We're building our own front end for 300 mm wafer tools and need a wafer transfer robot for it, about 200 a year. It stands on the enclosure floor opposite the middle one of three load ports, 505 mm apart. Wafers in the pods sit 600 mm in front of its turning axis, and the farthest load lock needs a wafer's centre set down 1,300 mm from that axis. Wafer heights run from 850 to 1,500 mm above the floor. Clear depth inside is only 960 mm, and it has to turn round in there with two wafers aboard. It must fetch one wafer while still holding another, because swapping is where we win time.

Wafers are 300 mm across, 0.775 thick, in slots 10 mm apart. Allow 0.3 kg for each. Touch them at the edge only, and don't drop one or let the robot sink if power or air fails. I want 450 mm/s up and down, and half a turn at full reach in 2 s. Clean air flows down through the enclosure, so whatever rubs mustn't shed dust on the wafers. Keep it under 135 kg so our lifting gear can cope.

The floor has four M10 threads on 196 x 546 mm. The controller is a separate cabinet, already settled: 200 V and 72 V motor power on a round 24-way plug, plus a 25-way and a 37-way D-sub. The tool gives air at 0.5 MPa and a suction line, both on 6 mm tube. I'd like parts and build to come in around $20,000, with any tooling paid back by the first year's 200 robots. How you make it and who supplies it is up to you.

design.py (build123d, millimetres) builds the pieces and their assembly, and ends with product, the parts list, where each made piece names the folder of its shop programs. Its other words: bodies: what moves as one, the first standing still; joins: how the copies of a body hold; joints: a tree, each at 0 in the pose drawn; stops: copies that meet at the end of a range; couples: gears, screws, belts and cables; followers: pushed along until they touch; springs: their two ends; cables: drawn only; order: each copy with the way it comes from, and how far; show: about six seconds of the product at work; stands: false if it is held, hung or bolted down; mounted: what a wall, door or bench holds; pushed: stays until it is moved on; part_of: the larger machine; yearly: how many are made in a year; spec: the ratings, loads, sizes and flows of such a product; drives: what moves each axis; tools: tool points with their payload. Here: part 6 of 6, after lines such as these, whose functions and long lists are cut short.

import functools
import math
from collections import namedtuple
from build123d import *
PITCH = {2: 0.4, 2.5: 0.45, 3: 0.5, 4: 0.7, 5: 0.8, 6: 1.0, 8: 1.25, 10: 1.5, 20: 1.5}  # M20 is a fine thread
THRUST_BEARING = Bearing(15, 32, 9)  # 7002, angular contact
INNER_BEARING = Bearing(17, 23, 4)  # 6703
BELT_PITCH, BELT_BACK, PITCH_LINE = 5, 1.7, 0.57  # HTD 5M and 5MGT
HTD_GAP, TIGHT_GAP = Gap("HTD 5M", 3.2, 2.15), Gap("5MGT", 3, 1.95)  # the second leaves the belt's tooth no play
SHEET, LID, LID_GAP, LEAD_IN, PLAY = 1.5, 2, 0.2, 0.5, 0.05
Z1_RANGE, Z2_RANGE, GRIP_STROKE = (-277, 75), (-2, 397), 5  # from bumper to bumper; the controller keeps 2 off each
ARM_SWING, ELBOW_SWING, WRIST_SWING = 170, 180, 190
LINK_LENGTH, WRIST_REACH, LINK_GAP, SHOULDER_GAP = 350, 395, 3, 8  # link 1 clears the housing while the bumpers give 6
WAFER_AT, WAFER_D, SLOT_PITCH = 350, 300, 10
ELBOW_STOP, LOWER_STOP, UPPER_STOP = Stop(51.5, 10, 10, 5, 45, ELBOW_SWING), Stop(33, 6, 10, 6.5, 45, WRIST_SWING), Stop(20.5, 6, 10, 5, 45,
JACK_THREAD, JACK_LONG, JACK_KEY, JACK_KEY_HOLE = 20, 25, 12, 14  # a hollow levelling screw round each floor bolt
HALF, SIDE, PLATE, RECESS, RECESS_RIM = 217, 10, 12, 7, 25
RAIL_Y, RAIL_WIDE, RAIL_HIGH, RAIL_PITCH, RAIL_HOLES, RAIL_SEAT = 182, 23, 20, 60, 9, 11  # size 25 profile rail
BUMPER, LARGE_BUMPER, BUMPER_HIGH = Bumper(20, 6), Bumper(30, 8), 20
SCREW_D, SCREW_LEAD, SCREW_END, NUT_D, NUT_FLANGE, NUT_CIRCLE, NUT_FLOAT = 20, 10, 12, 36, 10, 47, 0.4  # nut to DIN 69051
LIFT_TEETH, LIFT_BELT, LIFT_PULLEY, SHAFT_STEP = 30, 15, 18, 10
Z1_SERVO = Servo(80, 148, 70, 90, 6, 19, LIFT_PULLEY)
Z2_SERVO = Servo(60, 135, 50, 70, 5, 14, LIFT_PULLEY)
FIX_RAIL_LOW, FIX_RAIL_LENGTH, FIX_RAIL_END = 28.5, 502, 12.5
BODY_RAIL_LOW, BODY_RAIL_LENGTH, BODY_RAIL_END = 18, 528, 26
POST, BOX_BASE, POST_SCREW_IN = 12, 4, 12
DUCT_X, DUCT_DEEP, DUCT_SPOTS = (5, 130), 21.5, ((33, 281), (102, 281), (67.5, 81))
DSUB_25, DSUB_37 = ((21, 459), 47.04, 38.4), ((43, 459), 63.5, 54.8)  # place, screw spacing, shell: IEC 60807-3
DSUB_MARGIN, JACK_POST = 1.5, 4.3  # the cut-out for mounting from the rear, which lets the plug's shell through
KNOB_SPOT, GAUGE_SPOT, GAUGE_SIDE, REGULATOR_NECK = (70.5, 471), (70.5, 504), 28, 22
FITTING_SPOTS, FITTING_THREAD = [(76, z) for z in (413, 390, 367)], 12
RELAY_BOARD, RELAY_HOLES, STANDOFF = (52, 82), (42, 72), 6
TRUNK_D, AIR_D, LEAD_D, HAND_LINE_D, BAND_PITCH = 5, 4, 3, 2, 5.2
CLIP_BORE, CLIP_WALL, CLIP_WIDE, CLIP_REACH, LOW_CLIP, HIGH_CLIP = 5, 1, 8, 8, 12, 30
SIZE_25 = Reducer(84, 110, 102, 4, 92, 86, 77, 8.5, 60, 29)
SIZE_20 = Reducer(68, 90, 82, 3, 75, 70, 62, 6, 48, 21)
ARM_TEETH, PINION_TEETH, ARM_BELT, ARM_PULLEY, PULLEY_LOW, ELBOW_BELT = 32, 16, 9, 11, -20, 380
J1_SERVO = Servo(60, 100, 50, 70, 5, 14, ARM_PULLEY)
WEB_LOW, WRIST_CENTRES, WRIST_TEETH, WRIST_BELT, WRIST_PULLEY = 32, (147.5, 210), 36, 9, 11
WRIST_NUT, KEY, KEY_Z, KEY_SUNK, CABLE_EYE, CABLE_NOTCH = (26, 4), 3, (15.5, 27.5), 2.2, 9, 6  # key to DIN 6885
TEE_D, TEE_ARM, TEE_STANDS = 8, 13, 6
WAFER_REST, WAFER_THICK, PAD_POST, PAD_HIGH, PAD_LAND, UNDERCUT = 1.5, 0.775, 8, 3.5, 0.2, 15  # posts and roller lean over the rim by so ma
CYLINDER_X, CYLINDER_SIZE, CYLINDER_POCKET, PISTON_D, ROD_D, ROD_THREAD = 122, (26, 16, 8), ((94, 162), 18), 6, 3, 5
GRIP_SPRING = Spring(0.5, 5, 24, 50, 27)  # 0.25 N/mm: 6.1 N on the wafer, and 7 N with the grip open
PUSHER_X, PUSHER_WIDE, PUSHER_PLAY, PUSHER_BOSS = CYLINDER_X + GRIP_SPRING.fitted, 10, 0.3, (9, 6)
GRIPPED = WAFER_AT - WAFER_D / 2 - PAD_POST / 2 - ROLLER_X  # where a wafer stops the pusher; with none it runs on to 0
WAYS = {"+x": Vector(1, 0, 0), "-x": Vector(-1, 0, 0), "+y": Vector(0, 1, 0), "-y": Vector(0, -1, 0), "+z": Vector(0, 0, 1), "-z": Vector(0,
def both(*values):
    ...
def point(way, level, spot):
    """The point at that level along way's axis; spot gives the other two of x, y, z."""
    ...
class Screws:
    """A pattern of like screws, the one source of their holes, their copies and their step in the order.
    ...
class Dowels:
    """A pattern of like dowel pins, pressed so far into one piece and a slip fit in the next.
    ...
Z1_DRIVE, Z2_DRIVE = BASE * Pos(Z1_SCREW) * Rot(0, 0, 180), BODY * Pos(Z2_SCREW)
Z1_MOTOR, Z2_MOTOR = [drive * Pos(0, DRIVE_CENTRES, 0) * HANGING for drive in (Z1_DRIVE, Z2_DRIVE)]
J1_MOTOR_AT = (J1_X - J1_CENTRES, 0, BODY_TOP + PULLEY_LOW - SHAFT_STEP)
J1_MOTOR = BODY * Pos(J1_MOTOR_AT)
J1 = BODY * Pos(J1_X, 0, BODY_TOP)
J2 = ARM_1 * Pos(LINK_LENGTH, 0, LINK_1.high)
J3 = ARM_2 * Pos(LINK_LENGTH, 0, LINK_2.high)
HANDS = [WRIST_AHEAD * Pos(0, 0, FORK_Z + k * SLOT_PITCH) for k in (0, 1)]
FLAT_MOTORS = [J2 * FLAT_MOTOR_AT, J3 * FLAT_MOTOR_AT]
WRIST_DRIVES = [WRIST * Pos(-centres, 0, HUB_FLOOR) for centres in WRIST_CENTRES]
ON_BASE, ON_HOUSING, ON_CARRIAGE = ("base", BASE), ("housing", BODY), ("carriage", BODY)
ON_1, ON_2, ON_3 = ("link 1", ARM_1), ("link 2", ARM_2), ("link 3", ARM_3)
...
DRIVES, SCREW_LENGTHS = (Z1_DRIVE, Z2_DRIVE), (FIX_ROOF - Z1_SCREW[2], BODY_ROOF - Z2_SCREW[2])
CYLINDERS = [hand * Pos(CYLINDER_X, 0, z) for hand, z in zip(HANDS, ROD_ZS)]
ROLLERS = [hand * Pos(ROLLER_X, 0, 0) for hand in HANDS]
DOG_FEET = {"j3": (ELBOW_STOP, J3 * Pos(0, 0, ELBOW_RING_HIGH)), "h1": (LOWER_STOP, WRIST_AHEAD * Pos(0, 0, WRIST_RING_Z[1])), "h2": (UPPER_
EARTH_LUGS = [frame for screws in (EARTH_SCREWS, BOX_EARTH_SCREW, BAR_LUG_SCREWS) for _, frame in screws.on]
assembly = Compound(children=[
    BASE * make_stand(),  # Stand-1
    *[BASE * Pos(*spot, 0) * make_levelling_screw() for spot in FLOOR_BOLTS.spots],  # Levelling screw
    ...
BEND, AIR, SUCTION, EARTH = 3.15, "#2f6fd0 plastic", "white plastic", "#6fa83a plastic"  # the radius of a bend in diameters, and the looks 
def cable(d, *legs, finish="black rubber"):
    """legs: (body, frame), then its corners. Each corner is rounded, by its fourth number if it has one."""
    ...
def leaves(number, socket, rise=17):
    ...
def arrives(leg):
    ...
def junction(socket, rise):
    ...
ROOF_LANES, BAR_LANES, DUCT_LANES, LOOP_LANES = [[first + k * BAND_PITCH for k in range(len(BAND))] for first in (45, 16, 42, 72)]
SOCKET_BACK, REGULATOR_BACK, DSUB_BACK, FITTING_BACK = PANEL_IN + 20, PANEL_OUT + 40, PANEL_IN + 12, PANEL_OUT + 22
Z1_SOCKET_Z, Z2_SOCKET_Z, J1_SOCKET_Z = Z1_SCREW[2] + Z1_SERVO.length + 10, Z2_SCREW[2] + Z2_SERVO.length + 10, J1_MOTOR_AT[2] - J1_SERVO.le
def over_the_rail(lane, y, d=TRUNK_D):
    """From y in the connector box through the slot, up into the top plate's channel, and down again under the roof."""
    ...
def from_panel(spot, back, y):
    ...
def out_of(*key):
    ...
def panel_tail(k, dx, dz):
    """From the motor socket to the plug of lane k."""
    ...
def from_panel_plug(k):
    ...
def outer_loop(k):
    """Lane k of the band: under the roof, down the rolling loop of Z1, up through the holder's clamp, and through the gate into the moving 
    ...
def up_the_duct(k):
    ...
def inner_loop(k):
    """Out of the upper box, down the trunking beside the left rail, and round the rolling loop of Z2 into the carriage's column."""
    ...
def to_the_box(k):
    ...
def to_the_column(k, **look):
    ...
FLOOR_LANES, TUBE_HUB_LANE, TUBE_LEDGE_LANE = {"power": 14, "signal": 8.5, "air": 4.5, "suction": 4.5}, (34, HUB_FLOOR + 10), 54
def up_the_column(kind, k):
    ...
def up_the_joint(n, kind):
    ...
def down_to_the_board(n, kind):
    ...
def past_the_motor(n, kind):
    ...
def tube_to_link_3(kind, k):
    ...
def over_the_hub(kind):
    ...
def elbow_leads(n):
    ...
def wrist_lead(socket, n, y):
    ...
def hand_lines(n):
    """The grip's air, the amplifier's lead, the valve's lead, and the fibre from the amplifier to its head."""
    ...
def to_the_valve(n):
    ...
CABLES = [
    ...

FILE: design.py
    cable(3, leaves(1, "encoder", 12), (ON_CARRIAGE, (86, 4, 375), (J1_MOTOR_AT[0] + 11, 0, 405), (J1_MOTOR_AT[0] + 11, 0, J1_SOCKET_Z))),
    # the signal cable, from board to board
    cable(5, junction("signal out", 36), (ON_BASE, *over_the_rail(ROOF_LANES[0], -275)), *outer_loop(0), up_the_duct(0), (ON_HOUSING, (36, -256, 400)), arrives(leaves(0, "signal in", 45))),
    cable(5, leaves(0, "signal out", 60), (ON_HOUSING, (60, -300, 514), (BAR_LANES[0], -300, 514)), *inner_loop(0), arrives(leaves(1, "signal in", 25))),
    cable(5, leaves(1, "signal out", 33), (ON_CARRIAGE, (65, 39, 410)), up_the_column("signal", 0), up_the_joint(0, "signal"), down_to_the_board(0, "signal"), arrives(leaves(2, "signal in", 23))),
    cable(5, leaves(2, "signal out", 23), past_the_motor(0, "signal"), up_the_joint(1, "signal"), down_to_the_board(1, "signal"), arrives(leaves(3, "signal in", 23))),
    cable(5, leaves(3, "signal out", 23), past_the_motor(1, "signal"), up_the_joint(2, "signal"), *over_the_hub("signal")),
    # the arm's power cable
    panel_tail(1, 0, 4), cable(5, *from_panel_plug(1), *to_the_box(1)), to_the_column(1),
    cable(5, out_of("column", 1), up_the_column("power", 1), up_the_joint(0, "power"), down_to_the_board(0, "power"), arrives(leaves(2, "power in"))),
    cable(5, leaves(2, "power out"), past_the_motor(0, "power"), up_the_joint(1, "power"), down_to_the_board(1, "power"), arrives(leaves(3, "power in"))),
    cable(5, leaves(3, "power out"), past_the_motor(1, "power"), up_the_joint(2, "power"), *over_the_hub("power")),
    *elbow_leads(0), *elbow_leads(1),
    wrist_lead("motor", 0, -12), wrist_lead("encoder", 0, 12), wrist_lead("power out", 1, -12), wrist_lead("signal out", 1, 12),
    # air to the valves, suction from the belts' room, and the hands
    cable(AIR_D, from_panel((KNOB_SPOT[0], KNOB_SPOT[1] + 14), REGULATOR_BACK, -345), (ON_BASE, *over_the_rail(ROOF_LANES[3], -345, AIR_D)), *to_the_box(3), finish=AIR), to_the_column(3, finish=AIR),
    cable(AIR_D, *tube_to_link_3("air", 3), (ON_3, (*TEE_SPOT[:2], TUBE_HUB_LANE[1]), (*TEE_SPOT[:2], TEE_SPOT[2] + TEE_ARM)), finish=AIR),
    cable(AIR_D, from_panel(FITTING_SPOTS[1], FITTING_BACK, -325), (ON_BASE, *over_the_rail(ROOF_LANES[4], -325, AIR_D)), *to_the_box(4), finish=SUCTION), to_the_column(4, finish=SUCTION),
    cable(AIR_D, *tube_to_link_3("suction", 4), (ON_3, (TEE_SPOT[0], -TUBE_HUB_LANE[0], 8), (140, -8, 8)), finish=SUCTION),
    to_the_valve(0), to_the_valve(1), *hand_lines(0), *hand_lines(1),
]


# ================================================================ the product
def copies(piece, *numbers):
    """Names of copies: one number, or the first and the last."""
    return [f"{piece}-{n}" for n in range(numbers[0], numbers[-1] + 1)]


def one(*pieces, n=1):
    return [f"{piece}-{n}" for piece in pieces]


def rings(bearing, *numbers):
    return copies(f"{bearing} inner ring", *numbers) + copies(f"{bearing} outer ring", *numbers)


def made(finish, material, *names, **more):
    return {name: {"folder": name.lower().replace(" ", "_"), "material": material, "finish": finish, **more} for name in names}


def bought(what, finish, material, grams, *threads):
    return {"bought": what, "finish": finish, "material": material, "grams": grams, **({"threads": [t for group in threads for t in group]} if threads else {})}


def thread(male, d, pitch, start, end, axis="z", spot=(0, 0)):
    return [{"male": male, "d": d, "pitch": pitch, "from": point(axis, start, spot), "to": point(axis, end, spot)}]


def standoff(what, d, high, stud, grams):
    return bought(what, "nickel", "brass", grams, standoff_thread(d, high).listed, thread(True, d, PITCH[d], 0, -stud))


def ball_bearing(name, what):
    return {f"{name} {side} ring": {"bought": what} for side in ("inner", "outer")}


def thin_bearing(name, what, grams):
    return {f"{name} {side} ring": bought(what, "steel", "steel", share * grams) for side, share in (("inner", 0.35), ("outer", 0.65))}


def reducer_unit(joint, reducer, what, grams):
    return {f"{joint} reducer case": bought(what, "steel", "steel", 0.45 * grams),
            f"{joint} flexspline": bought(what, "steel", "steel", 0.33 * grams, output_threads(reducer).listed),
            f"{joint} wave generator": bought(what, "blackened steel", "steel", 0.22 * grams, INPUT_THREADS.listed)}


def servo_unit(name, servo, what, grams):
    return {f"{name} servo": bought(what, "black paint", "aluminium", 0.75 * grams, servo_threads(servo).listed), f"{name} rotor": bought(what, "steel", "steel", 0.25 * grams, servo_end(servo).listed)}


def ball_screw_unit(name, length, grams):
    what = f"ground ball screw 20 x {SCREW_LEAD}, {length} long, with flanged nut"
    return {f"{name} ball screw": bought(what, "steel", "steel", grams, BALL_SCREW_END.listed, thread(True, THRUST_BEARING.bore, 1, -SHAFT_STEP, 1)), f"{name} ball nut": bought(what, "steel", "steel", 330)}


def pulley(teeth, belt, bore, grams, gap=HTD_GAP):
    return bought(f"timing pulley {gap.profile}, {teeth} teeth, for {belt} mm belt, {bore}", "aluminium", "aluminium", grams)


def belt(length, wide, kind="HTD 5M"):
    return bought(f"timing belt {kind}, {length} x {wide}", "black rubber", "rubber", round(length * wide * 0.0041))


ALLOY, SHEET_ALLOY = "aluminium 6061-T6", "aluminium 5052-H32"
SATIN, SILVER = "anodised aluminium", "#c3c6cc paint"
OUTER_GUIDE, INNER_GUIDE = f"linear guide size 25, rail {FIX_RAIL_LENGTH} with two short blocks", f"linear guide size 25, black rail {BODY_RAIL_LENGTH} with one long block, 4 x M6 on 35 x 50"
ABSOLUTE = "batteryless multi-turn absolute encoder with temperature input"
WRIST_UNIT = f"flat servo motor 72 V 50 W with {ABSOLUTE}, on strain wave reducer size 11, 50:1, with flange output"
ELBOW_MOTOR = "frameless servo motor 69 x 10, 72 V 270 W, 0.64 N m at 4000 rpm"
GRIP_GUIDE = "stainless miniature ball guide size 5, preloaded, clean-room grease, tapped rail 30 with one block"
CYLINDER_UNIT = f"flat single-acting air cylinder, bore {PISTON_D}, stroke {GRIP_STROKE}, with a long rod that air draws in"

PIECES = {
    **made("white paint", "aluminium A356", "Stand"),
    **made(SATIN, ALLOY, "Fixed back plate", "Fixed bottom beam", "Fixed top plate", "Fixed left side", "Fixed right side", "Cross member", "Outer nut bracket", "Screw support", "Long post", "Short post",
           "Moving back plate", "Moving bottom beam", "Moving top plate", "Moving left side", "Moving right side", "Rail bar", "Carriage", "Left rib", "Right rib", "Inner nut bracket", "Home dog", "Motor plate",
           "Input pulley", "Motor housing", "Motor cap", "Outer spacer", "Retainer", "Outer pulley", "Inner pulley", "Fork clamp", "Servo plate",
           "Inner servo plate", "Band holder", "Stop plate", "Lower pusher", "Upper pusher", "Left block plate", "Right block plate"),
    **made("black anodised aluminium", ALLOY, "Joining member"),
    **made(SATIN, SHEET_ALLOY, "Centre sheet", "Left strip", "Right strip", "Loop bracket", "Service cover", "Small hatch", "Large hatch", "Fixed belt lid", "Moving belt lid", "Belt hatch", "Connector base", "Connector box sheet", "Connector panel",
           "Upper box base", "Upper box front", "Upper box back", "Upper box lid", "Duct", "Column back", "Column lid", "Port cover", "Link one hatch"),
    **made(SILVER, ALLOY, "Shoulder", "Link one", "Link two", "Link three", "Link three cap"),
    **made(SILVER, SHEET_ALLOY, "Shoulder lid", "Link one hub lid", "Link one lid", "Link two hub lid", "Link two lid", "Link three lid", "Cap lid", "Stop cover"),
    **made("nickel", ALLOY, "Lower wrist", "Upper wrist", "Hanger"),
    **made("nickel", "aluminium 7075-T6", "Fork"),
    **made("nickel", SHEET_ALLOY, "Lower hand lid", "Upper hand lid"),
    **made("nickel", "alloy steel 42CrMo4", "Stop block", "Stop slide"),
    **made("stainless steel", "stainless steel 303", "Motor shaft", "Outer shaft", "Inner shaft", "Inner spacer", "Inner sleeve"),
    **made("stainless steel", "stainless steel 304", "Grip spring"),
    **made("tinned brass", "brass C260", "Earth bar"),
    **made("white plastic", "acetal (POM)", "Cable tube", "Loop clamp", "Stop buffer"),
    **made("black plastic", "acetal (POM)", "Elbow stop ring", "Wrist stop ring"),
    **made("#b9b2a4 plastic", "acetal (POM), static-dissipative", "Tip pad", "Rear pad", "Grip roller"),
    **made("#101218 plastic", "acrylic", "Window"),
    **made("green", "FR4", "Junction board", "Relay board"),
    **{s.name: {"bought": s.size, "finish": "stainless steel"} for s in Screws.every},
    **{s.name: {"bought": f"ISO2338 {s.size}", "finish": "stainless steel"} for s in Dowels.every},
    "Elbow stop dog": bought(f"bearing roller {ELBOW_STOP.d} x {ELBOW_STOP.length}", "steel", "steel", 6), "Wrist stop dog": {"bought": f"ISO2338 {LOWER_STOP.d}x{LOWER_STOP.length}", "finish": "stainless steel"},
    "Wrist key": bought("parallel key DIN 6885 A, 3 x 3 x 12", "stainless steel", "stainless steel", 1),
    "Levelling screw": bought("hollow levelling screw M20 x 1.5 x 25, with a 12 mm hexagon through", "stainless steel", "stainless steel", 37, thread(True, JACK_THREAD, PITCH[JACK_THREAD], 0, JACK_LONG)),
    "Floor washer": bought("thick washer DIN 7349 M10, 25 x 10.5 x 4", "stainless steel", "stainless steel", 13), "Spring washer": bought("spring washer DIN 7980 M10, 16 x 10.2 x 2.5", "stainless steel", "stainless steel", 2),
    "Stand washer": bought("small washer ISO 7092 M8, 15 x 8.4 x 1.6", "stainless steel", "stainless steel", 1.5),
    "Outer rail": bought(OUTER_GUIDE, "blackened steel", "steel", 1500), "Outer guide block": bought(OUTER_GUIDE, "steel", "steel", 380, SHORT_BLOCK_THREADS.listed),
    "Inner rail": bought(INNER_GUIDE, "black paint", "steel", 1580), "Inner guide block": bought(INNER_GUIDE, "steel", "steel", 760, LONG_BLOCK_THREADS.listed, OILER_THREADS.listed),
    "Block end cap": bought("lubricator cap for a size 25 guide block", "#1f7fe0 plastic", "plastic", 16),
    **ball_screw_unit("Outer", SCREW_LENGTHS[0], 1150), **ball_screw_unit("Inner", SCREW_LENGTHS[1], 1210),
    # The three servos are ordered with tapped flanges and shortened shafts.
    **servo_unit("Outer lift", Z1_SERVO, f"AC servo motor 200 V 750 W with 24 V brake of 3.8 N m and {ABSOLUTE}, tapped flange 80", 3000),
    **servo_unit("Inner lift", Z2_SERVO, f"AC servo motor 200 V 400 W with 24 V brake of 1.6 N m and {ABSOLUTE}, tapped flange 60", 1700),
    **servo_unit("Shoulder", J1_SERVO, f"AC servo motor 200 V 400 W with {ABSOLUTE}, tapped flange 60", 1200),
    **reducer_unit("J1", SIZE_25, "hollow strain wave reducer size 25, 100:1, with crossed-roller bearing and seals", 1600),
    **reducer_unit("J2", SIZE_25, "hollow strain wave reducer size 25, 50:1, with crossed-roller bearing and seals", 1600),
    **reducer_unit("J3", SIZE_20, "hollow strain wave reducer size 20, 50:1, with crossed-roller bearing and seals", 1100),
    "Elbow stator": bought(ELBOW_MOTOR, "copper", "steel", 190), "Elbow rotor": bought(ELBOW_MOTOR, "nickel", "steel", 60),
    "Encoder": bought(f"on-axis magnetic {ABSOLUTE}, 5 V, 17 bit", "black plastic", "plastic", 8), "Encoder magnet": {"bought": "MAGNET 6x2.5"},
    "Wrist servo": bought(WRIST_UNIT, "black paint", "aluminium", 270), "Wrist rotor": bought(WRIST_UNIT, "steel", "steel", 70), "Wrist flexspline": bought(WRIST_UNIT, "steel", "steel", 60, DRIVE_THREADS.listed),

    "Outer servo pulley": pulley(LIFT_TEETH, LIFT_BELT, "no flanges, bore 19 keyed", 64), "Inner servo pulley": pulley(LIFT_TEETH, LIFT_BELT, "no flanges, bore 14 keyed", 70), "Ball screw pulley": pulley(LIFT_TEETH, LIFT_BELT, "bore 12 keyed", 74),
    "Shoulder servo pulley": pulley(ARM_TEETH, ARM_BELT, "bore 14 keyed", 52), "Elbow pinion": pulley(PINION_TEETH, ARM_BELT, "bore 10 with flat", 12), "Wrist drive pulley": pulley(WRIST_TEETH, WRIST_BELT, "no backlash, with pilot and six holes", 80, TIGHT_GAP),
    "Lift belt": belt(330, LIFT_BELT), "Shoulder belt": belt(350, ARM_BELT), "Elbow belt": belt(ELBOW_BELT, ARM_BELT),
    **{f"{hand} hand belt": belt(round(2 * centres + WRIST_TEETH * BELT_PITCH), WRIST_BELT, "5MGT with carbon cords") for hand, centres in zip(("Lower", "Upper"), WRIST_CENTRES)},
    "End washer": bought("shaft end washer 26 x 5.3 x 1.5", "stainless steel", "stainless steel", 6), "Small end washer": bought("shaft end washer 14 x 4.3 x 1", "stainless steel", "stainless steel", 1),
    **thin_bearing("Thrust bearing", "angular-contact ball bearing 7002, 15 x 32 x 9", 31), **ball_bearing("Tail bearing", "BEARING 6801"), **ball_bearing("Motor bearing", "BEARING 6901"),
    **thin_bearing("Large wrist bearing", "thin-section ball bearing 6807, 35 x 47 x 7", 29), **thin_bearing("Small wrist bearing", "thin-section ball bearing 6703, 17 x 23 x 4", 4),
    "Screw lock nut": bought("self-locking bearing nut M15 x 1", "blackened steel", "steel", 15, thread(False, THRUST_BEARING.bore, 1, 0, -LOCK_NUT_HIGH)),
    "Wrist lock nut": bought("thin self-locking bearing nut M17 x 1", "stainless steel", "stainless steel", 9, thread(False, INNER_BEARING.bore, 1, 0, -WRIST_NUT[1])),
    **{name: bought(f"urethane stop {d} x {BUMPER_HIGH} on an M{stud} stud", "black plastic", "polyurethane", grams, thread(True, stud, PITCH[stud], 0, -stud))
       for name, (d, stud), grams in (("Bumper", BUMPER, 12), ("Large bumper", LARGE_BUMPER, 27))},
    "Fan": bought("axial fan 50 x 50 x 15, 24 V 1.7 W", "black plastic", "plastic", 26),
    "Fan guard": bought("wire finger guard for a 50 mm fan", "chrome", "steel", 8), "Cable trunking": bought("self-adhesive cable trunking 40 x 18, 115 long", "black plastic", "plastic", 15),
    "Home sensor": bought("inductive proximity sensor 24 V, flat, 4 mm on all metals", "black plastic", "plastic", 12),
    "Encoder socket": bought("D-sub socket, 25 way", "#241a18 plastic", "plastic", 14, dsub_threads(DSUB_25).listed),
    "Signal socket": bought("D-sub socket, 37 way", "black plastic", "plastic", 19, dsub_threads(DSUB_37).listed),
    "Motor socket": bought("circular flange receptacle, 24 way, 250 V 13 A", "black plastic", "plastic", 45, POWER_THREADS.listed),
    "Earth lug": bought("toothed ring terminal M4 for an earth lead", "nickel", "brass", 1),
    "Jack post": standoff("D-sub jack post M3", 3, JACK_POST, STUD, 1), "Standoff": standoff("hexagon standoff M3 x 6", 3, STANDOFF, BOX_BASE, 1), "Duct spacer": standoff("hexagon standoff M4 x 20", 4, DUCT_DEEP - SHEET, STUD, 6),
    "Low standoff": standoff("hexagon standoff M3 x 12", 3, LOW_CLIP, BOX_BASE, 2), "High standoff": standoff("hexagon standoff M3 x 30", 3, HIGH_CLIP, BOX_BASE, 5),
    "Cable clamp": bought("nylon P-clip, cable clamp for 5 mm", "white plastic", "nylon", 0.4), "Cable bush": bought("nylon cable bush 9 x 7", "white plastic", "nylon", 0.1),
    "Lead clamp": bought("nylon P-clip, cable clamp for 3 mm", "white plastic", "nylon", 0.3), "Gate grommet": bought("split rubber grommet 40 x 12 for six cables", "black rubber", "rubber", 3),
    "Air tee": bought("push-in union tee, 4 mm tube, on an adhesive mount", "#d4d5d6 plastic", "plastic", 3),
    "Tube union": bought("push-in straight union, 4 mm tube, on an adhesive mount", "#d4d5d6 plastic", "plastic", 2),
    **{name: bought(f"latching in-line plug and socket, {ways} way, 250 V 5 A, on an adhesive mount", "black plastic", "nylon", grams) for name, ways, grams in (("Arm plug", 12, 7), ("Servo plug", 4, 3))},
    "Regulator": bought("panel regulator 0.05 to 0.7 MPa", "#d4d5d6 plastic", "plastic", 95, thread(True, REGULATOR_NECK, 1, -LID, 5), GAUGE_PORT.listed),
    "Gauge": bought("square pressure gauge 0 to 1 MPa, M5", "#ecebe6 plastic", "plastic", 15, thread(True, 5, PITCH[5], GAUGE_PORT.level, GAUGE_PORT.floor + 1, spot=GAUGE_PORT.spots[0])),
    "Regulator nut": bought("panel nut M22 x 1", "#d4d5d6 plastic", "plastic", 2, thread(False, REGULATOR_NECK, 1, 0, 4)),
    "Air fitting": bought("push-in bulkhead union, 6 mm tube, M12 x 1", "nickel", "brass", 14, thread(True, FITTING_THREAD, 1, 0, -22)),
    "Fitting nut": bought("bulkhead nut M12 x 1", "nickel", "brass", 3, thread(False, FITTING_THREAD, 1, 0, 4)),
    "Grip valve": bought("3/2 solenoid valve 24 V 0.35 W, 10 mm, normally closed", "#d4d5d6 plastic", "plastic", 14, VALVE_OUTLET.listed),
    "Speed controller": bought("miniature speed controller M3 for 2 mm tube, needle and check valve", "nickel", "brass", 2, thread(True, VALVE_OUTLET.d, PITCH[VALVE_OUTLET.d], VALVE_OUTLET.level, VALVE_OUTLET.floor + 1, "x", VALVE_OUTLET.spots[0])),
    "Roller axle": bought("shoulder screw M2, shoulder 3 x 3", "stainless steel", "stainless steel", 0.3, thread(True, 2, PITCH[2], PUSHER_PLAY, PUSHER_PLAY - AXLE_THREAD)),
    "Grip cylinder": bought(CYLINDER_UNIT, "aluminium", "aluminium", 6, CYLINDER_THREADS.listed), "Grip piston": bought(CYLINDER_UNIT, "stainless steel", "stainless steel", 1, thread(True, ROD_D, PITCH[ROD_D], ROD_END - ROD_THREAD - 1, ROD_END, "x")),
    "Grip rail": bought(GRIP_GUIDE, "stainless steel", "stainless steel", 4, GUIDE_RAIL_THREADS.listed), "Grip guide block": bought(GRIP_GUIDE, "stainless steel", "stainless steel", 4, GUIDE_BLOCK_THREADS.listed),
    "Wafer sensor": bought("fibre sensor amplifier 24 V", "black plastic", "plastic", 6, AMPLIFIER_THREADS.listed),
    "Fibre head": bought("flat reflective fibre head with a 0.5 mm spot, on 1.2 mm fibre", "black plastic", "plastic", 1, FIBRE_THREADS.listed),
}
PIECES[FLOOR_BOLTS.name]["hosted"] = True
PIECES["Inner shaft"]["threads"] = thread(True, INNER_BEARING.bore, 1, *WRIST_THREAD_Z)


def screw_body(n, name):
    return one(f"{name} ball screw") + one("Ball screw pulley", "Screw lock nut", "Tail bearing inner ring", n=n) + copies("Thrust bearing inner ring", 2 * n - 1, 2 * n) + copies("End washer", 2 * n - 1)


def flat_motor(n):
    return one("Motor housing", "Motor cap", "Elbow stator", "Encoder", "Elbow belt", n=n) + copies("Motor bearing outer ring", 2 * n - 1, 2 * n)


def flat_rotor(n):
    return one("Motor shaft", "Elbow rotor", "Encoder magnet", "Elbow pinion", "Small end washer", n=n) + copies("Motor bearing inner ring", 2 * n - 1, 2 * n)


def stop_parts(n):
    return one("Stop slide", "Stop cover", n=n) + copies("Stop buffer", 2 * n - 1, 2 * n)


def hand_parts(n):
    return one("Fork", "Grip cylinder", "Grip rail", "Grip spring", "Wafer sensor", "Fibre head", "Window", n=n) + copies("Tip pad", 2 * n - 1, 2 * n) + copies("Rear pad", 2 * n - 1, 2 * n)


PUSHERS, SPIRAL_CLAMP = ("Lower pusher", "Upper pusher"), copies("Cable clamp", len(CLIPS) + 1)
DOG_PIECES = {  # the body that carries the dog, the dog, the piece with its slot, and the one that pushes it
    "j3": ("link 2", "Elbow stop dog-1", "Elbow stop ring-1", "Link three-1"),
    "h1": ("link 3", "Wrist stop dog-1", "Wrist stop ring-1", "Lower wrist-1"),
    "h2": ("link 3", "Wrist stop dog-2", "Stop plate-1", "Inner pulley-1"),
}
STUCK_ON = {  # the plugs and unions, by the piece that carries them
    "Connector box sheet-2": copies("Arm plug", 1) + copies("Servo plug", 1, 2),
    "Upper box back-1": copies("Arm plug", 2) + copies("Servo plug", 3) + copies("Tube union", 1, 2),
    "Left rib-1": copies("Arm plug", 3) + copies("Tube union", 3, 4),
}
BODIES = {
    "base": one("Stand"),
    "z1 screw": screw_body(1, "Outer"), "z1 rotor": one("Outer lift rotor", "Outer servo pulley") + copies("End washer", 2),
    "housing": one("Cross member", "Outer nut bracket", "Outer ball nut", "Moving back plate", "Moving bottom beam", "Moving top plate", "Moving left side", "Moving right side", "Large hatch", "Belt hatch", "Moving belt lid",
                   "Inner lift servo", "Home sensor", "Duct", "Upper box base", "Upper box front", "Upper box back", "Upper box lid", "Hanger", "Relay board", "Loop bracket", "Gate grommet",
                   "Band holder", "Inner servo plate", "Cable trunking")
    + one("Lift belt", "Screw support", "Tail bearing outer ring", "Fan", "Fan guard", "Earth lug", n=2) + copies("Loop clamp", 2, 3) + copies("Lead clamp", 1, 2) + copies("Outer guide block", 1, 4) + copies("Joining member", 1, 2) + copies("Rail bar", 1, 2) + copies("Inner rail", 1, 2)
    + copies("Thrust bearing outer ring", 3, 4) + copies("Bumper", 5, 9) + copies("Duct spacer", 1, 3) + copies("Short post", 1, 4) + copies("Standoff", 5, 8) + STUCK_ON["Upper box back-1"],
    "z2 screw": screw_body(2, "Inner"), "z2 rotor": one("Inner lift rotor", "Inner servo pulley") + copies("End washer", 4),
    "carriage": one("Carriage", "Left rib", "Right rib", "Column back", "Column lid", "Port cover", "Inner nut bracket", "Inner ball nut", "Home dog", "Motor plate", "Shoulder servo", "Shoulder belt", "Shoulder", "Shoulder lid", "J1 reducer case")
    + copies("Inner guide block", 1, 2) + copies("Block end cap", 1, 2) + copies("Relay board", 2) + copies("Standoff", 9, 12) + copies("Loop clamp", 4) + copies("Earth lug", 3)
    + one("Left block plate", "Right block plate", "Stop block") + STUCK_ON["Left rib-1"],
    "j1 rotor": one("Shoulder rotor", "Shoulder servo pulley") + copies("End washer", 5),
    "link 1": one("Link one", "Link one hub lid", "Link one hatch", "Link one lid", "J1 flexspline", "Cable tube", "J2 reducer case") + flat_motor(1) + copies("Relay board", 3) + stop_parts(1) + copies("Stop block", 2),
    "link 2": one("Link two", "Link two hub lid", "Link two lid", "J2 flexspline", "J3 reducer case", "Elbow stop ring") + flat_motor(2) + copies("Cable tube", 2) + copies("Relay board", 4) + stop_parts(2),
    "link 3": one("Link three", "Link three lid", "Link three cap", "Cap lid", "J3 flexspline", "Lower hand belt", "Upper hand belt", "Outer spacer", "Retainer", "Air tee", "Stop plate", "Wrist stop ring") + copies("Cable tube", 3) + copies("Relay board", 5)
    + copies("Standoff", 13, 16) + copies("Wrist servo", 1, 2) + copies("Grip valve", 1, 2) + copies("Speed controller", 1, 2) + copies("Large wrist bearing outer ring", 1, 2),
    **{f"j{n} input": one(f"J{n} wave generator") + copies("Input pulley", n) for n in (1, 2, 3)},
    **{f"j{n + 1} rotor": flat_rotor(n) for n in (1, 2)},
    **{f"h{n} output": one("Wrist flexspline", "Wrist drive pulley", n=n) for n in (1, 2)},
    **{f"h{n} rotor": copies("Wrist rotor", n) for n in (1, 2)},
    "lower hand": one("Lower wrist", "Lower hand lid", "Outer shaft", "Outer pulley", "Inner spacer") + hand_parts(1) + copies("Fork clamp", 1, 2) + SPIRAL_CLAMP
    + copies("Large wrist bearing inner ring", 1, 2) + copies("Small wrist bearing outer ring", 1, 2),
    "upper hand": one("Upper wrist", "Upper hand lid", "Inner shaft", "Inner pulley", "Wrist lock nut", "Wrist key", "Inner sleeve", "Cable bush") + hand_parts(2) + copies("Small wrist bearing inner ring", 1, 2),
    **{f"pusher {n}": one("Grip piston", "Grip guide block", "Roller axle", n=n) + one(name) for n, name in enumerate(PUSHERS, 1)},
    **{f"roller {n}": copies("Grip roller", n) for n in (1, 2)},
    **{f"{joint} dog": [dog] for joint, (_, dog, *_) in DOG_PIECES.items()},
}
for pattern in Screws.every + Dowels.every:
    for (body, *_), names in zip(pattern.on, pattern.names):
        BODIES[body] += names
CLIP_STANDOFFS = [name for piece, size in (("Low standoff", LOW_CLIP), ("High standoff", HIGH_CLIP)) for name in copies(piece, 1, sum(high == size for *_, high in CLIPS))]
for n, (body, *_) in enumerate(CLIPS):
    BODIES[body] += [CLIP_STANDOFFS[n], *copies("Cable clamp", n + 1)]


def put(names, way=None, travel=60, *more):
    """A step of the order; further (way, travel) pairs make it a path, from its place outward."""
    names = names if isinstance(names, list) else [names if names[0] == "@" else f"{names}-1"]
    if more:
        return {"put": names, "path": [list(WAYS[w] * t) for w, t in ((way, travel), *more)]}
    return {"put": names, **({"from": list(WAYS[way]), "travel": travel} if way else {})}


def screwed(names, way, travel, pattern, use=0):
    return [put(names, way, travel), pattern.step(use)]


def group(name, *steps):
    return {"group": name, "steps": list(steps)}


def hung_on(belt_copy):
    """On the bench, an endless belt is opened out by hand and hung on its flanged pulley. The other pulley slides into it, and the motor's screws come last, when it is taut."""
    return {"put": belt_copy, "in_place": "opened"}


def clip_steps(*numbers):
    return [{**CLIP_SCREWS.step(n - 1), **what} for n in numbers for what in ({"put": [CLIP_STANDOFFS[n - 1]]}, {"put": copies("Cable clamp", n)}, {})]


def pinned(copy, *steps):
    """A group of one piece and its dowels."""
    return group(copy.lower(), put([copy]), *steps)

def ball_screw_steps(n, name, *bracket_pins):
    return [pinned(f"Screw support-{n}", SUPPORT_DOWELS.step(n - 1)),
            group(f"{name} screw", put(one(f"{name} ball screw", f"{name} ball nut")), *screwed(f"{name} nut bracket", "+z", 500, NUT_SCREWS, n - 1), *bracket_pins, put(f"@screw support-{n}", "-z"),
                  put(rings("Thrust bearing", 2 * n), "-z"), put(rings("Thrust bearing", 2 * n - 1), "-z"), put(copies("Screw lock nut", n), "-z", 40), put(rings("Tail bearing", n), "+z", 20)),
            put(f"@{name} screw", "+z", 45, ("+x", 200)), SUPPORT_SCREWS.step(n - 1)]


def lift_drive_steps(n, name, plate, servo_screws, plate_screws, lid, lid_screws):
    return [group(f"{name} belt", put(copies("Ball screw pulley", n)), hung_on(copies("Lift belt", n))), put(f"@{name} belt", "-z"), *screwed(copies("End washer", 2 * n - 1), "-z", 20, LIFT_END_SCREWS, 2 * n - 2),
            group(f"{name} servo", put(plate), *screwed(one(f"{name} lift servo", f"{name} lift rotor"), "+z", 45, servo_screws), put(f"{name} servo pulley", "-z"),
                  *screwed(copies("End washer", 2 * n), "-z", 20, LIFT_END_SCREWS, 2 * n - 1)),
            put(f"@{name} servo", "+z", 45, ("+x", 200)), plate_screws.step(), *screwed(lid, "-z", 20, lid_screws),
            put(copies("Fan", n), "+z", 40), *screwed(copies("Fan guard", n), "+z", 20, FAN_SCREWS, n - 1), *screwed(copies("Earth lug", n), "+z", 10, EARTH_SCREWS, n - 1)]


def reducer_steps(n, case_screws, case_pin, use, *pulley_steps):
    return [case_pin.step(use), group(f"J{n} reducer", put(one(f"J{n} reducer case", f"J{n} flexspline", f"J{n} wave generator")), *pulley_steps),
            *screwed(f"@J{n} reducer", "+z", 45, case_screws, use)]


def input_pulley_steps(n, travel=20):
    return screwed(copies("Input pulley", n), "-z", travel, INPUT_SCREWS, n - 1)


def elbow_steps(n, *reducer):
    return [group(f"rotor {n}", put(copies("Motor shaft", n)), put(copies("Elbow rotor", n), "-z", 30), put(copies("Encoder magnet", n), "-z", 10), put(rings("Motor bearing", 2 * n - 1), "+z", 30), put(rings("Motor bearing", 2 * n), "-z", 15)),
            group(f"motor {n}", put(copies("Motor housing", n)), put(copies("Elbow stator", n), "-z", 30), put(f"@rotor {n}", "-z"), *screwed(copies("Motor cap", n), "-z", 20, MOTOR_CAP_SCREWS, n - 1),
                  *screwed(copies("Encoder", n), "-z", 10, ENCODER_SCREWS, n - 1), put(copies("Elbow pinion", n), "+z", 20), *screwed(copies("Small end washer", n), "+z", 10, PINION_SCREWS, n - 1), hung_on(copies("Elbow belt", n))),
            put(f"@motor {n}", "-z", 70), *reducer_steps(n + 1, *reducer, *input_pulley_steps(n + 1)), FLAT_MOTOR_SCREWS.step(n - 1), *screwed(copies("Relay board", n + 2), "-z", 60, RELAY_SCREWS, n + 1),
            *clip_steps(2 * n + 1, 2 * n + 2, 2 * n + 7, 2 * n + 8)]


def band_clamp_steps(n, *path):
    """The outer lift's band is laid in on the built lift, through the open front under the moving housing."""
    return [put(names, *path) for names in (copies("Loop clamp", n), LOOP_CLAMP_SCREWS.names[n - 1])]


def stop_steps(n):
    return [put(copies("Stop slide", n), "-z", 20), put(copies("Stop buffer", 2 * n - 1, 2 * n), "-z", 20), *screwed(copies("Stop cover", n), "-z", 10, STOP_COVER_SCREWS, n - 1)]


def hand_belt_steps(n, belt_name):
    return [group(f"hand belt {n}", put(copies("Wrist drive pulley", n)), hung_on(one(belt_name))), *screwed(f"@hand belt {n}", "-z", 40, DRIVE_PULLEY_SCREWS, n - 1)]


def hand_steps(n, way):
    """way: the side on which the wrist body is open."""
    return [FORK_PINS[n - 1].step(), LEVELLING_SCREWS[n - 1].step(travel=12),
            group(f"fork {n}", put(copies("Fork", n)), *screwed(copies("Rear pad", 2 * n - 1, 2 * n), "+z", 10, REAR_PAD_SCREWS, n - 1), *screwed(copies("Tip pad", 2 * n - 1, 2 * n), "+z", 10, TIP_PAD_SCREWS, n - 1)),
            group(f"grip {n}", put(one("Grip cylinder", "Grip piston", n=n)), put(copies("Grip spring", n), "+x", 40), put(PUSHERS[n - 1], "+x", 10), put(copies("Grip roller", n), "+z", 10), put(copies("Roller axle", n), "+z", 10),
                  *screwed(one("Grip rail", "Grip guide block", n=n), ("-z", "+z")[n - 1], 10, WING_SCREWS, n - 1)),
            *([put("@fork 1", way, 20), *screwed(copies("Fork clamp", 1, 2), way, 20, FORK_SCREWS[0])] if n == 1 else []),
            *screwed(f"@grip {n}", way, 20, GUIDE_RAIL_SCREWS[n - 1]), *screwed(one("Wafer sensor", "Fibre head", n=n), way, 20, HAND_PART_SCREWS[n - 1]),
            *(screwed("@fork 2", way, 20, FORK_SCREWS[1]) if n == 2 else []), *screwed(copies("Window", n), "-y", 10, WINDOW_FIX[n - 1])]


ORDER = [
    group("fixed lift", put("Fixed back plate"), FIX_RAIL_PINS.step(), FIX_BEAM_DOWELS.step(), FIX_ROOF_DOWELS.step(), *screwed(copies("Outer rail", 1, 2), "+x", 40, FIX_RAIL_SCREWS),
          put(copies("Outer guide block", 1) + copies("Outer guide block", 3), "+z", 240), put(copies("Outer guide block", 2) + copies("Outer guide block", 4), "+z", 180),
          *screwed("Fixed bottom beam", "-z", 60, FIX_BEAM_SCREWS), put(copies("Large bumper", 1, 2), "+z", 10),
          *ball_screw_steps(1, "Outer"), *lift_drive_steps(1, "Outer", "Servo plate", Z1_SERVO_SCREWS, SERVO_PLATE_SCREWS, "Fixed belt lid", Z1_LID_SCREWS),
          pinned("Joining member-2", JOIN_PINS.step(), NECK_DOWELS.step()), *screwed("@joining member-2", "+x", 70, JOIN_BLOCK_SCREWS, 1),
          group("cross member", put("Cross member"), *screwed("Band holder", "-x", 20, HOLDER_SCREWS)), put("@cross member", "+x", 120), CROSS_DOWELS.step(1, -1), JOIN_CROSS_SCREWS.step(1),
          put("Joining member", "+x", 70), CROSS_DOWELS.step(0, -1), JOIN_CROSS_SCREWS.step(0), JOIN_BLOCK_SCREWS.step(0), Z1_BRACKET_DOWELS.step(side=-1), Z1_BRACKET_SCREWS.step(),
          put("Fixed left side", "-y", 30), put("Fixed right side", "+y", 30), FIX_BACK_SCREWS.step(), FIX_FOOT_SCREWS.step(),
          group("fixed top", put("Fixed top plate"), put(copies("Bumper", 1, 4), "-z", 10)), put("@fixed top", "+z", 40), FIX_HEAD_SCREWS.step(), FIX_ROOF_SCREWS.step(), BLANKING_SCREWS.step(),
          *screwed(one("Left strip", "Right strip"), "+x", 40, STRIP_FOOT_SCREWS), *[s.step() for s in STRIP_SIDE_SCREWS], *screwed("Service cover", "-y", 20, SERVICE_SCREWS), *screwed("Small hatch", "+y", 20, SMALL_HATCH_FIX)),
    pinned("Stand-1", STAND_DOWELS.step(), put(copies("Levelling screw", 1, 4), "-z", 30)),
    put("@stand-1"), put(copies("Floor washer", 1, 4), "+z", 10), *screwed(copies("Spring washer", 1, 4), "+z", 10, FLOOR_BOLTS), put("@fixed lift", "+x", 160), *screwed(copies("Stand washer", 1, 8), "-x", 10, STAND_SCREWS),
    group("connector frame", put("Connector base"), put(copies("Cable bush", 2), "-y", 10), *screwed(copies("Long post", 1, 4), "-y", 20, LOW_POSTS), put(copies("Standoff", 1, 4), "-y", 10), *screwed("Junction board", "-y", 200, JUNCTION_SCREWS),
          *screwed(copies("Connector box sheet", 2), "-x", 120, LOW_BACK), put(STUCK_ON["Connector box sheet-2"], "+x", 120)),
    *screwed("@connector frame", "-y", 40, LOW_BASE), *screwed(copies("Earth lug", 4), "-y", 10, BOX_EARTH_SCREW),
    group("air set", put("Regulator"), put("Gauge", "-y", 10)),
    group("panel", put("Connector panel"), put(one("Encoder socket", "Signal socket"), "+y", 20), put(copies("Jack post", 1, 4), "-y", 10), *screwed("Motor socket", "+y", 20, POWER_SCREWS),
          *screwed("Earth bar", "+y", 20, GROUND_BAR_SCREWS), *[step for use in (0, 1) for step in screwed(copies("Earth lug", 5 + use), "+y", 10, BAR_LUG_SCREWS, use)],
          put("@air set", "+y", 40), put("Regulator nut", "-y", 30), put(copies("Air fitting", 1, 3), "-y", 30), put(copies("Fitting nut", 1, 3), "+y", 30)),
    *screwed("@panel", "-y", 60, LOW_END), *screwed("Connector box sheet", "+x", 120, LOW_FRONT),
    group("moving lift", put("Moving back plate"), put("Gate grommet", "+x", 20), BODY_BEAM_DOWELS.step(), BODY_ROOF_DOWELS.step(),
          *[step for use in (0, 1) for step in (pinned(f"Rail bar-{use + 1}", BAR_DOWELS.step(use)), *screwed(f"@rail bar-{use + 1}", "+x", 30, BAR_SCREWS, use))], put("Cable trunking", "+x", 60),
          put(copies("Inner rail", 1, 2), "+x", 30), BODY_RAIL_SCREWS.step(0), BODY_RAIL_SCREWS.step(1),
          put(copies("Inner guide block", 1, 2), "+z", 560), put(copies("Block end cap", 1, 2), "+z", 460), OILER_SCREWS.step(0, 440), OILER_SCREWS.step(1, 440),
          *screwed("Moving bottom beam", "-z", 60, BODY_BEAM_SCREWS), put(copies("Bumper", 5, 7), "+z", 10), put(copies("Lead clamp", 1, 2), "+z", 10), LEAD_CLIP_SCREWS.step(0), LEAD_CLIP_SCREWS.step(1),
          *ball_screw_steps(2, "Inner", Z2_BRACKET_DOWELS.step()), *lift_drive_steps(2, "Inner", "Inner servo plate", Z2_SERVO_SCREWS, Z2_PLATE_SCREWS, "Moving belt lid", Z2_LID_SCREWS), *screwed("Belt hatch", "+x", 10, BELT_HATCH_FIX),
          *screwed("Loop bracket", "+x", 20, LOOP_BRACKET_SCREWS), LOCK_SCREWS.step(),
          put("Moving left side", "-y", 30), put("Moving right side", "+y", 30), BODY_BACK_SCREWS.step(), BODY_FOOT_SCREWS.step(), *screwed("Large hatch", "+y", 20, LARGE_HATCH_FIX)),
    put("@moving lift", "+x", 160), NECK_SCREWS.step(0, 160), NECK_SCREWS.step(1, 160), *screwed(one("Left block plate", "Right block plate"), "+x", 70, BLOCK_PLATE_SCREWS),
    *band_clamp_steps(1, "-z", 300, ("+x", 300)), *band_clamp_steps(2, "+y", 40, ("-z", 150), ("+x", 300)), *screwed("Centre sheet", "+z", 540, CENTRE_TOP_SCREWS), CENTRE_FOOT_SCREWS.step(),
    group("carriage", put("Carriage"), SHOULDER_DOWELS.step(), put(copies("Standoff", 9, 12), "-x", 10), *screwed(copies("Relay board", 2), "-x", 40, RELAY_SCREWS, 1),
          group("left rib", put("Left rib"), *clip_steps(1), put(STUCK_ON["Left rib-1"], "+y", 20)), group("right rib", put("Right rib"), *clip_steps(2), *screwed(copies("Earth lug", 3), "-y", 10, EARTH_SCREWS, 2)),
          put("@left rib", "-x", 40), put("@right rib", "-x", 40), RIB_SCREWS.step(0), RIB_SCREWS.step(1),
          group("shoulder servo", put("Motor plate"), *screwed(one("Shoulder servo", "Shoulder rotor"), "-z", 40, J1_SERVO_SCREWS), put("Shoulder servo pulley", "+z", 20), *screwed(copies("End washer", 5), "+z", 10, J1_END_SCREW),
                hung_on(one("Shoulder belt"))), put("@shoulder servo", "-x", 170),
          group("shoulder", put("Shoulder"), *screwed("Stop block", "+z", 20, STOP_BLOCK_SCREWS), *reducer_steps(1, CASE_25_SCREWS, CASE_25_PINS, 0)), *screwed("@shoulder", "+x", 100, SHOULDER_SCREWS), *input_pulley_steps(1, 90),
          *[s.step() for s in MOTOR_PLATE_SCREWS], *screwed("Shoulder lid", "-z", 20, SHOULDER_LID_SCREWS), put("Column back", "-x", 20), COLUMN_BACK_SCREWS.step(0), COLUMN_BACK_SCREWS.step(1), *screwed("Home dog", "+x", 10, DOG_SCREWS)),
    put("@carriage", "+x", 120), EAR_SCREWS.step(), Z2_BRACKET_SCREWS.step(), *screwed("Home sensor", "+x", 30, SENSOR_SCREWS),
    *[step for n in (3, 4) for step in screwed(copies("Loop clamp", n), "+y", 20, LOOP_CLAMP_SCREWS, n - 1)], *screwed("Port cover", "+x", 10, PORT_SCREWS),
    group("moving top", put("Moving top plate"), put(copies("Bumper", 8, 9), "-z", 10)), put("@moving top", "+z", 80), BODY_HEAD_SCREWS.step(), BODY_ROOF_SCREWS.step(),
    put(copies("Duct spacer", 1, 3), "-y", 10), *screwed("Duct", "-y", 40, DUCT_SCREWS),
    group("upper frame", put("Upper box base"), *screwed(copies("Short post", 1, 4), "-y", 20, HIGH_POSTS), put(copies("Standoff", 5, 8), "-y", 10), *screwed("Relay board", "-y", 130, RELAY_SCREWS)),
    *screwed("@upper frame", "-y", 140, HIGH_BASE), *screwed("Upper box front", "+x", 140, HIGH_FRONT), *screwed("Hanger", "-y", 60, HANGER_SCREW),
    *screwed("Upper box back", "-y", 140, HIGH_BACK), put(STUCK_ON["Upper box back-1"], "+x", 15, ("-y", 140)), *screwed("Upper box lid", "-y", 20, HIGH_END),
    put("Column lid", "+z", 40), COLUMN_LID_SCREWS.step(0), COLUMN_LID_SCREWS.step(1),
    group("link 1", put("Link one"), HUB_25_PINS.step(0), *stop_steps(1), *screwed(copies("Stop block", 2), "+z", 20, STOP_BLOCK_SCREWS, 1), *elbow_steps(1, CASE_25_SCREWS, CASE_25_PINS, 1),
          *screwed("Link one hatch", "-z", 10, LINK_1_HATCH_SCREWS), *screwed("Link one lid", "-z", 10, LINK_1_LID_SCREWS)),
    put("Cable tube", "+z", 70), *screwed("@link 1", "+z", 60, HUB_25_SCREWS[0]), *screwed("Link one hub lid", "+z", 10, HUB_LID_SCREWS[0]),
    group("link 2", put("Link two"), HUB_25_PINS.step(1), *stop_steps(2), *elbow_steps(2, CASE_20_SCREWS, CASE_20_PINS, 0), *screwed("Elbow stop ring", "+z", 50, ELBOW_RING_SCREWS),
          *screwed("Link two lid", "-z", 10, LINK_2_LID_SCREWS)),
    put(copies("Cable tube", 2), "+z", 70), *screwed("@link 2", "+z", 60, HUB_25_SCREWS[1]), *screwed("Link two hub lid", "+z", 10, HUB_LID_SCREWS[1]),
    group("lower hand", put("Lower wrist"), *hand_steps(1, "+z"), *screwed(SPIRAL_CLAMP, "+z", 30, SPIRAL_CLIP_SCREW)),
    group("upper hand", put("Upper wrist"), *hand_steps(2, "-z"), *screwed("Upper hand lid", "-z", 10, HAND_LID_SCREWS[1])),
    group("link 3", put("Link three"), HUB_20_PINS.step(), put(rings("Large wrist bearing", 2), "-z", 80), put("Outer spacer", "-z", 70), put(rings("Large wrist bearing", 1), "-z"), *screwed("Retainer", "-z", 50, RETAINER_SCREWS),
          pinned("Outer shaft-1", LOWER_WRIST_PIN.step()), put("@outer shaft-1", "+z"), put(rings("Small wrist bearing", 2), "-z", 80), put("Inner spacer", "-z", 80), put("Inner sleeve", "-z", 80), put(rings("Small wrist bearing", 1), "-z", 40),
          pinned("Inner shaft-1", UPPER_WRIST_PIN.step(), put("Cable bush", "+x", 10)), put("@inner shaft-1", "+z", 80), put("Wrist key", "+x", 4, ("-z", 40)), *screwed("Outer pulley", "-z", 50, OUTER_PULLEY_SCREWS),
          put(copies("Standoff", 13, 16), "+z", 10), *screwed(copies("Relay board", 5), "+z", 40, RELAY_SCREWS, 4),
          *[step for n in (1, 2) for step in (group(f"valve {n}", put(copies("Grip valve", n)), put(copies("Speed controller", n), "-x", 10)), put(f"@valve {n}", "-z", 40))], VALVE_SCREWS.step(),
          put("Air tee", "-z", 40), *clip_steps(7, 8, 13, 14), *[put(one("Wrist servo", "Wrist rotor", "Wrist flexspline", n=n), "+z", 70) for n in (1, 2)],
          *hand_belt_steps(1, "Lower hand belt"), put("Inner pulley", "-z", 40), put("Wrist lock nut", "-z", 20), *hand_belt_steps(2, "Upper hand belt"), WRIST_DRIVE_SCREWS.step(0), WRIST_DRIVE_SCREWS.step(1),
          *screwed("Link three cap", "+z", 30, CAP_SCREWS), *screwed("Wrist stop ring", "+z", 70, WRIST_RING_SCREWS), put("Wrist stop dog", "+z", 15),
          *screwed("@lower hand", "+z", 60, LOWER_WRIST_SCREWS), *screwed("Lower hand lid", "+z", 30, HAND_LID_SCREWS[0]),
          *screwed("@upper hand", "+z", 30, UPPER_WRIST_SCREWS),
          group("wrist lid", put("Link three lid"), *screwed("Stop plate", "+z", 10, STOP_PLATE_SCREWS), put(copies("Wrist stop dog", 2), "+z", 15)), *screwed("@wrist lid", "-z", 20, LINK_3_LID_SCREWS)),
    put(copies("Cable tube", 3), "+z", 70), put("Elbow stop dog", "+z", 15), *screwed("@link 3", "+z", 60, HUB_20_SCREWS), put("Cap lid", "+z", 4, ("+x", 200)), CAP_LID_SCREWS.step(),
]


def hinge(name, on, moves, frame, swing=None):
    return {"name": name, "type": "hinge", "on": on, "moves": moves, "at": frame.position, "axis": [0, 0, 1], **({"range": [-swing, swing]} if swing else {})}


def slide(name, on, moves, at, axis, travel):
    return {"name": name, "type": "slide", "on": on, "moves": moves, "at": at, "axis": axis, "range": list(travel)}


def geared(follows, drive, ratio, *between):
    return {"follows": follows, "drive": drive, "ratio": ratio, "between": list(between), "unit": True}


def belted(follows, drive, follower, driver, belt_copy):
    return {"follows": follows, "drive": drive, "between": [follower, driver], "belt": belt_copy}


def driven(joint, by, rated, peak, speed, **more):
    return {"joint": joint, "by": by, "rated": rated, "peak": peak, "speed": speed, **more}


POD_PITCH = 505  # between neighbouring load ports, SEMI E15.1


def offer(y, swing, hand, heading=0):
    """Links 1 and 2 fold at one to two, so that J3 runs along the row of pods. As link 3 swings, the wrist stays on a straight line at y, and that hand points along it."""
    shoulder = round(-math.degrees(math.asin((y + WRIST_REACH * math.sin(math.radians(swing))) / (2 * LINK_LENGTH))), 1)
    return {"j1": shoulder, "j2": -2 * shoulder, "j3": shoulder + swing, hand: heading - swing}


product = {
    "name": "Wafer transfer robot with two-stage lift, three links and two hands",
    "yearly": 200,

    "pieces": PIECES,
    "bodies": BODIES,
    "joins": [["Cable bush-1", "Inner shaft-1", "glue"], ["Cable bush-2", "Connector base-1", "glue"], ["Air tee-1", "Link three-1", "glue"], ["Cable trunking-1", "Rail bar-1", "glue"],
              *[[coupler, carrier, "glue"] for carrier, couplers in STUCK_ON.items() for coupler in couplers],
              *[[pin, holder, "press"] for s in Dowels.every for (*_, holder), names in zip(s.on, s.names) for pin in names],
              ["Tail bearing inner ring-1", "Outer ball screw-1", "press"], ["Tail bearing inner ring-2", "Inner ball screw-1", "press"],
              *[[f"{part}-{n}", f"{seat_of}-{n}", "glue"] for n in (1, 2) for part, seat_of in (("Elbow stator", "Motor housing"), ("Elbow rotor", "Motor shaft"), ("Encoder magnet", "Motor shaft"))]],
    "joints": [
        slide("z1", "base", "housing", (JOINS_AT[1] * Pos(PLATE + RAIL_HIGH, RAIL_Y, 0)).position, [0, 0, 1], Z1_RANGE),
        slide("z2", "housing", "carriage", (LONG_BLOCKS[1] * Pos(RAIL_HIGH, 0, 0)).position, [0, 0, 1], Z2_RANGE),
        hinge("j1", "carriage", "link 1", J1, ARM_SWING), hinge("j2", "link 1", "link 2", J2, ARM_SWING), hinge("j3", "link 2", "link 3", J3, ELBOW_SWING),
        hinge("h1", "link 3", "lower hand", HANDS[0], WRIST_SWING), hinge("h2", "link 3", "upper hand", HANDS[1], WRIST_SWING),
        *[slide(f"grip {n}", on, f"pusher {n}", CYLINDERS[n - 1].position, [1, 0, 0], (-GRIP_STROKE, 0)) for n, on in ((1, "lower hand"), (2, "upper hand"))],
        *[hinge(f"roller {n}", f"pusher {n}", f"roller {n}", ROLLERS[n - 1]) for n in (1, 2)],
        *[hinge(f"{joint} dog", DOG_PIECES[joint][0], f"{joint} dog", foot, stop.floats) for joint, (stop, foot) in DOG_FEET.items()],
        *[hinge(body, on, body, frame) for body, on, frame in (
            ("z1 screw", "base", Z1_DRIVE), ("z1 rotor", "base", Z1_MOTOR), ("z2 screw", "housing", Z2_DRIVE), ("z2 rotor", "housing", Z2_MOTOR), ("j1 input", "carriage", J1), ("j1 rotor", "carriage", J1_MOTOR),
            ("j2 input", "link 1", J2), ("j2 rotor", "link 1", FLAT_MOTORS[0]), ("j3 input", "link 2", J3), ("j3 rotor", "link 2", FLAT_MOTORS[1]),
            *[(f"h{n} {part}", "link 3", WRIST_DRIVES[n - 1]) for n in (1, 2) for part in ("output", "rotor")])],
    ],
    "stops": [{"joint": "z1", "at": Z1_RANGE[0], "between": ["Joining member-1", "Large bumper-1"]}, {"joint": "z1", "at": Z1_RANGE[1], "between": ["Cross member-1", "Bumper-1"]},
              {"joint": "z2", "at": Z2_RANGE[0], "between": ["Carriage-1", "Bumper-5"]}, {"joint": "z2", "at": Z2_RANGE[1], "between": ["Carriage-1", "Bumper-8"]},
              *[{"joint": f"grip {n}", "at": at, "between": one("Grip piston", "Grip cylinder", n=n)} for n in (1, 2) for at in (-GRIP_STROKE, 0)],
              *[{"joint": f"{joint} dog", "at": at, "between": [dog, slot]} for joint, (_, dog, slot, _) in DOG_PIECES.items() for at in both(DOG_FEET[joint][0].floats)]],
    "followers": [{"joint": f"{joint} dog", "between": [dog, pushing], "pushed": True} for joint, (_, dog, _, pushing) in DOG_PIECES.items()],
    "springs": [{"copy": f"Grip spring-{n}", "from": [on, place.position], "to": [f"pusher {n}", (place * Pos(GRIP_SPRING.fitted, 0, 0)).position]}
                for n, (on, place) in enumerate(zip(("lower hand", "upper hand"), CYLINDERS), 1)],
    "couples": [
        geared("z1 screw", "z1", -360 / SCREW_LEAD, "Outer ball screw-1", "Outer ball nut-1"), belted("z1 rotor", "z1 screw", "Outer servo pulley-1", "Ball screw pulley-1", "Lift belt-1"),
        geared("z2 screw", "z2", -360 / SCREW_LEAD, "Inner ball screw-1", "Inner ball nut-1"), belted("z2 rotor", "z2 screw", "Inner servo pulley-1", "Ball screw pulley-2", "Lift belt-2"),
        *[geared(f"j{n} input", f"j{n}", -ratio, f"J{n} wave generator-1", f"J{n} flexspline-1") for n, ratio in ((1, 100), (2, 50), (3, 50))],
        belted("j1 rotor", "j1 input", "Shoulder servo pulley-1", "Input pulley-1", "Shoulder belt-1"),
        *[belted(f"j{n + 1} rotor", f"j{n + 1} input", f"Elbow pinion-{n}", f"Input pulley-{n + 1}", f"Elbow belt-{n}") for n in (1, 2)],
        belted("h1 output", "h1", "Wrist drive pulley-1", "Outer pulley-1", "Lower hand belt-1"), belted("h2 output", "h2", "Wrist drive pulley-2", "Inner pulley-1", "Upper hand belt-1"),
        *[geared(f"h{n} rotor", f"h{n} output", -50, f"Wrist rotor-{n}", f"Wrist flexspline-{n}") for n in (1, 2)],
    ],
    # Lifts: 2.39 and 1.27 N m on a lead of 10 at 90%. Arm and wrists: what the reducers bear; their motors could give more.
    # Grips: bore 6 less the rod at 0.5 MPa draws the pusher back against its spring; the spring alone grips, at the pace that the speed controller sets.
    "drives": [
        driven("z1", one("Outer lift servo", "Outer lift rotor"), 1350, 4000, 500, brake=True), driven("z2", one("Inner lift servo", "Inner lift rotor"), 715, 2150, 500, brake=True),
        driven("j1", one("Shoulder servo", "Shoulder rotor"), 67, 157, 180), driven("j2", one("Elbow stator", "Elbow rotor"), 39, 98, 240), driven("j3", one("Elbow stator", "Elbow rotor", n=2), 25, 56, 240),
        *[driven(f"h{n}", one("Wrist servo", "Wrist rotor", n=n), 2.7, 5.4, 360) for n in (1, 2)],
        *[driven(f"grip {n}", one("Grip cylinder", "Grip piston", n=n), 10.5, 10.5, 40) for n in (1, 2)],
    ],
    "tools": [{"on": f"Fork-{n}", "at": (HANDS[n - 1] * Pos(WAFER_AT, 0, WAFER_REST)).position, "payload_kg": 0.3} for n in (1, 2)],
    "cables": CABLES,
    "order": ORDER,
    "show": [{"move": {"z1": 60, "z2": 240, **offer(POD_PITCH, 0, "h1"), "grip 1": -GRIP_STROKE}, "seconds": 1.0},
             *[{"move": offer(POD_PITCH, swing, "h1"), "seconds": 0.45, "steady": True} for swing in (-60, -120)],
             {"move": {"z2": 250, "grip 1": GRIPPED}, "seconds": 0.3},
             *[{"move": offer(POD_PITCH, swing, "h1"), "seconds": 0.45, "steady": True} for swing in (-60, 0)],
             {"move": {"z1": -200, "z2": 60, **offer(-POD_PITCH, 120, "h2", 180), "grip 2": -GRIP_STROKE}, "seconds": 1.3},
             *[{"move": offer(-POD_PITCH, swing, "h2", 180), "seconds": 0.35, "steady": True} for swing in (75, 30)],
             {"move": {"z2": 70, "grip 2": GRIPPED}, "seconds": 0.3},
             {"move": {"z1": 0, "z2": 0, **offer(0, 0, "h2")}, "seconds": 1.2}],
    "stands": False,
    "part_of": "front-end enclosure of a wafer processing tool",
    "mounted": ["Stand-1", *FLOOR_BOLTS.names[0]],
    "spec": {"grams": 120000, "size": [None, None, 1129], "volts": 200,
             "flows": [{"of": "air", "bar": 5, "in": (on_panel(FITTING_SPOTS[0]) * Pos(0, 0, 5)).position, "out": (CYLINDERS[0] * Pos(PISTON_X[1] - GRIP_STROKE / 2, ROD_D / 2 + 0.7, 0)).position, "open": {"grip 1": -GRIP_STROKE}, "bore": 1.2}]},
}
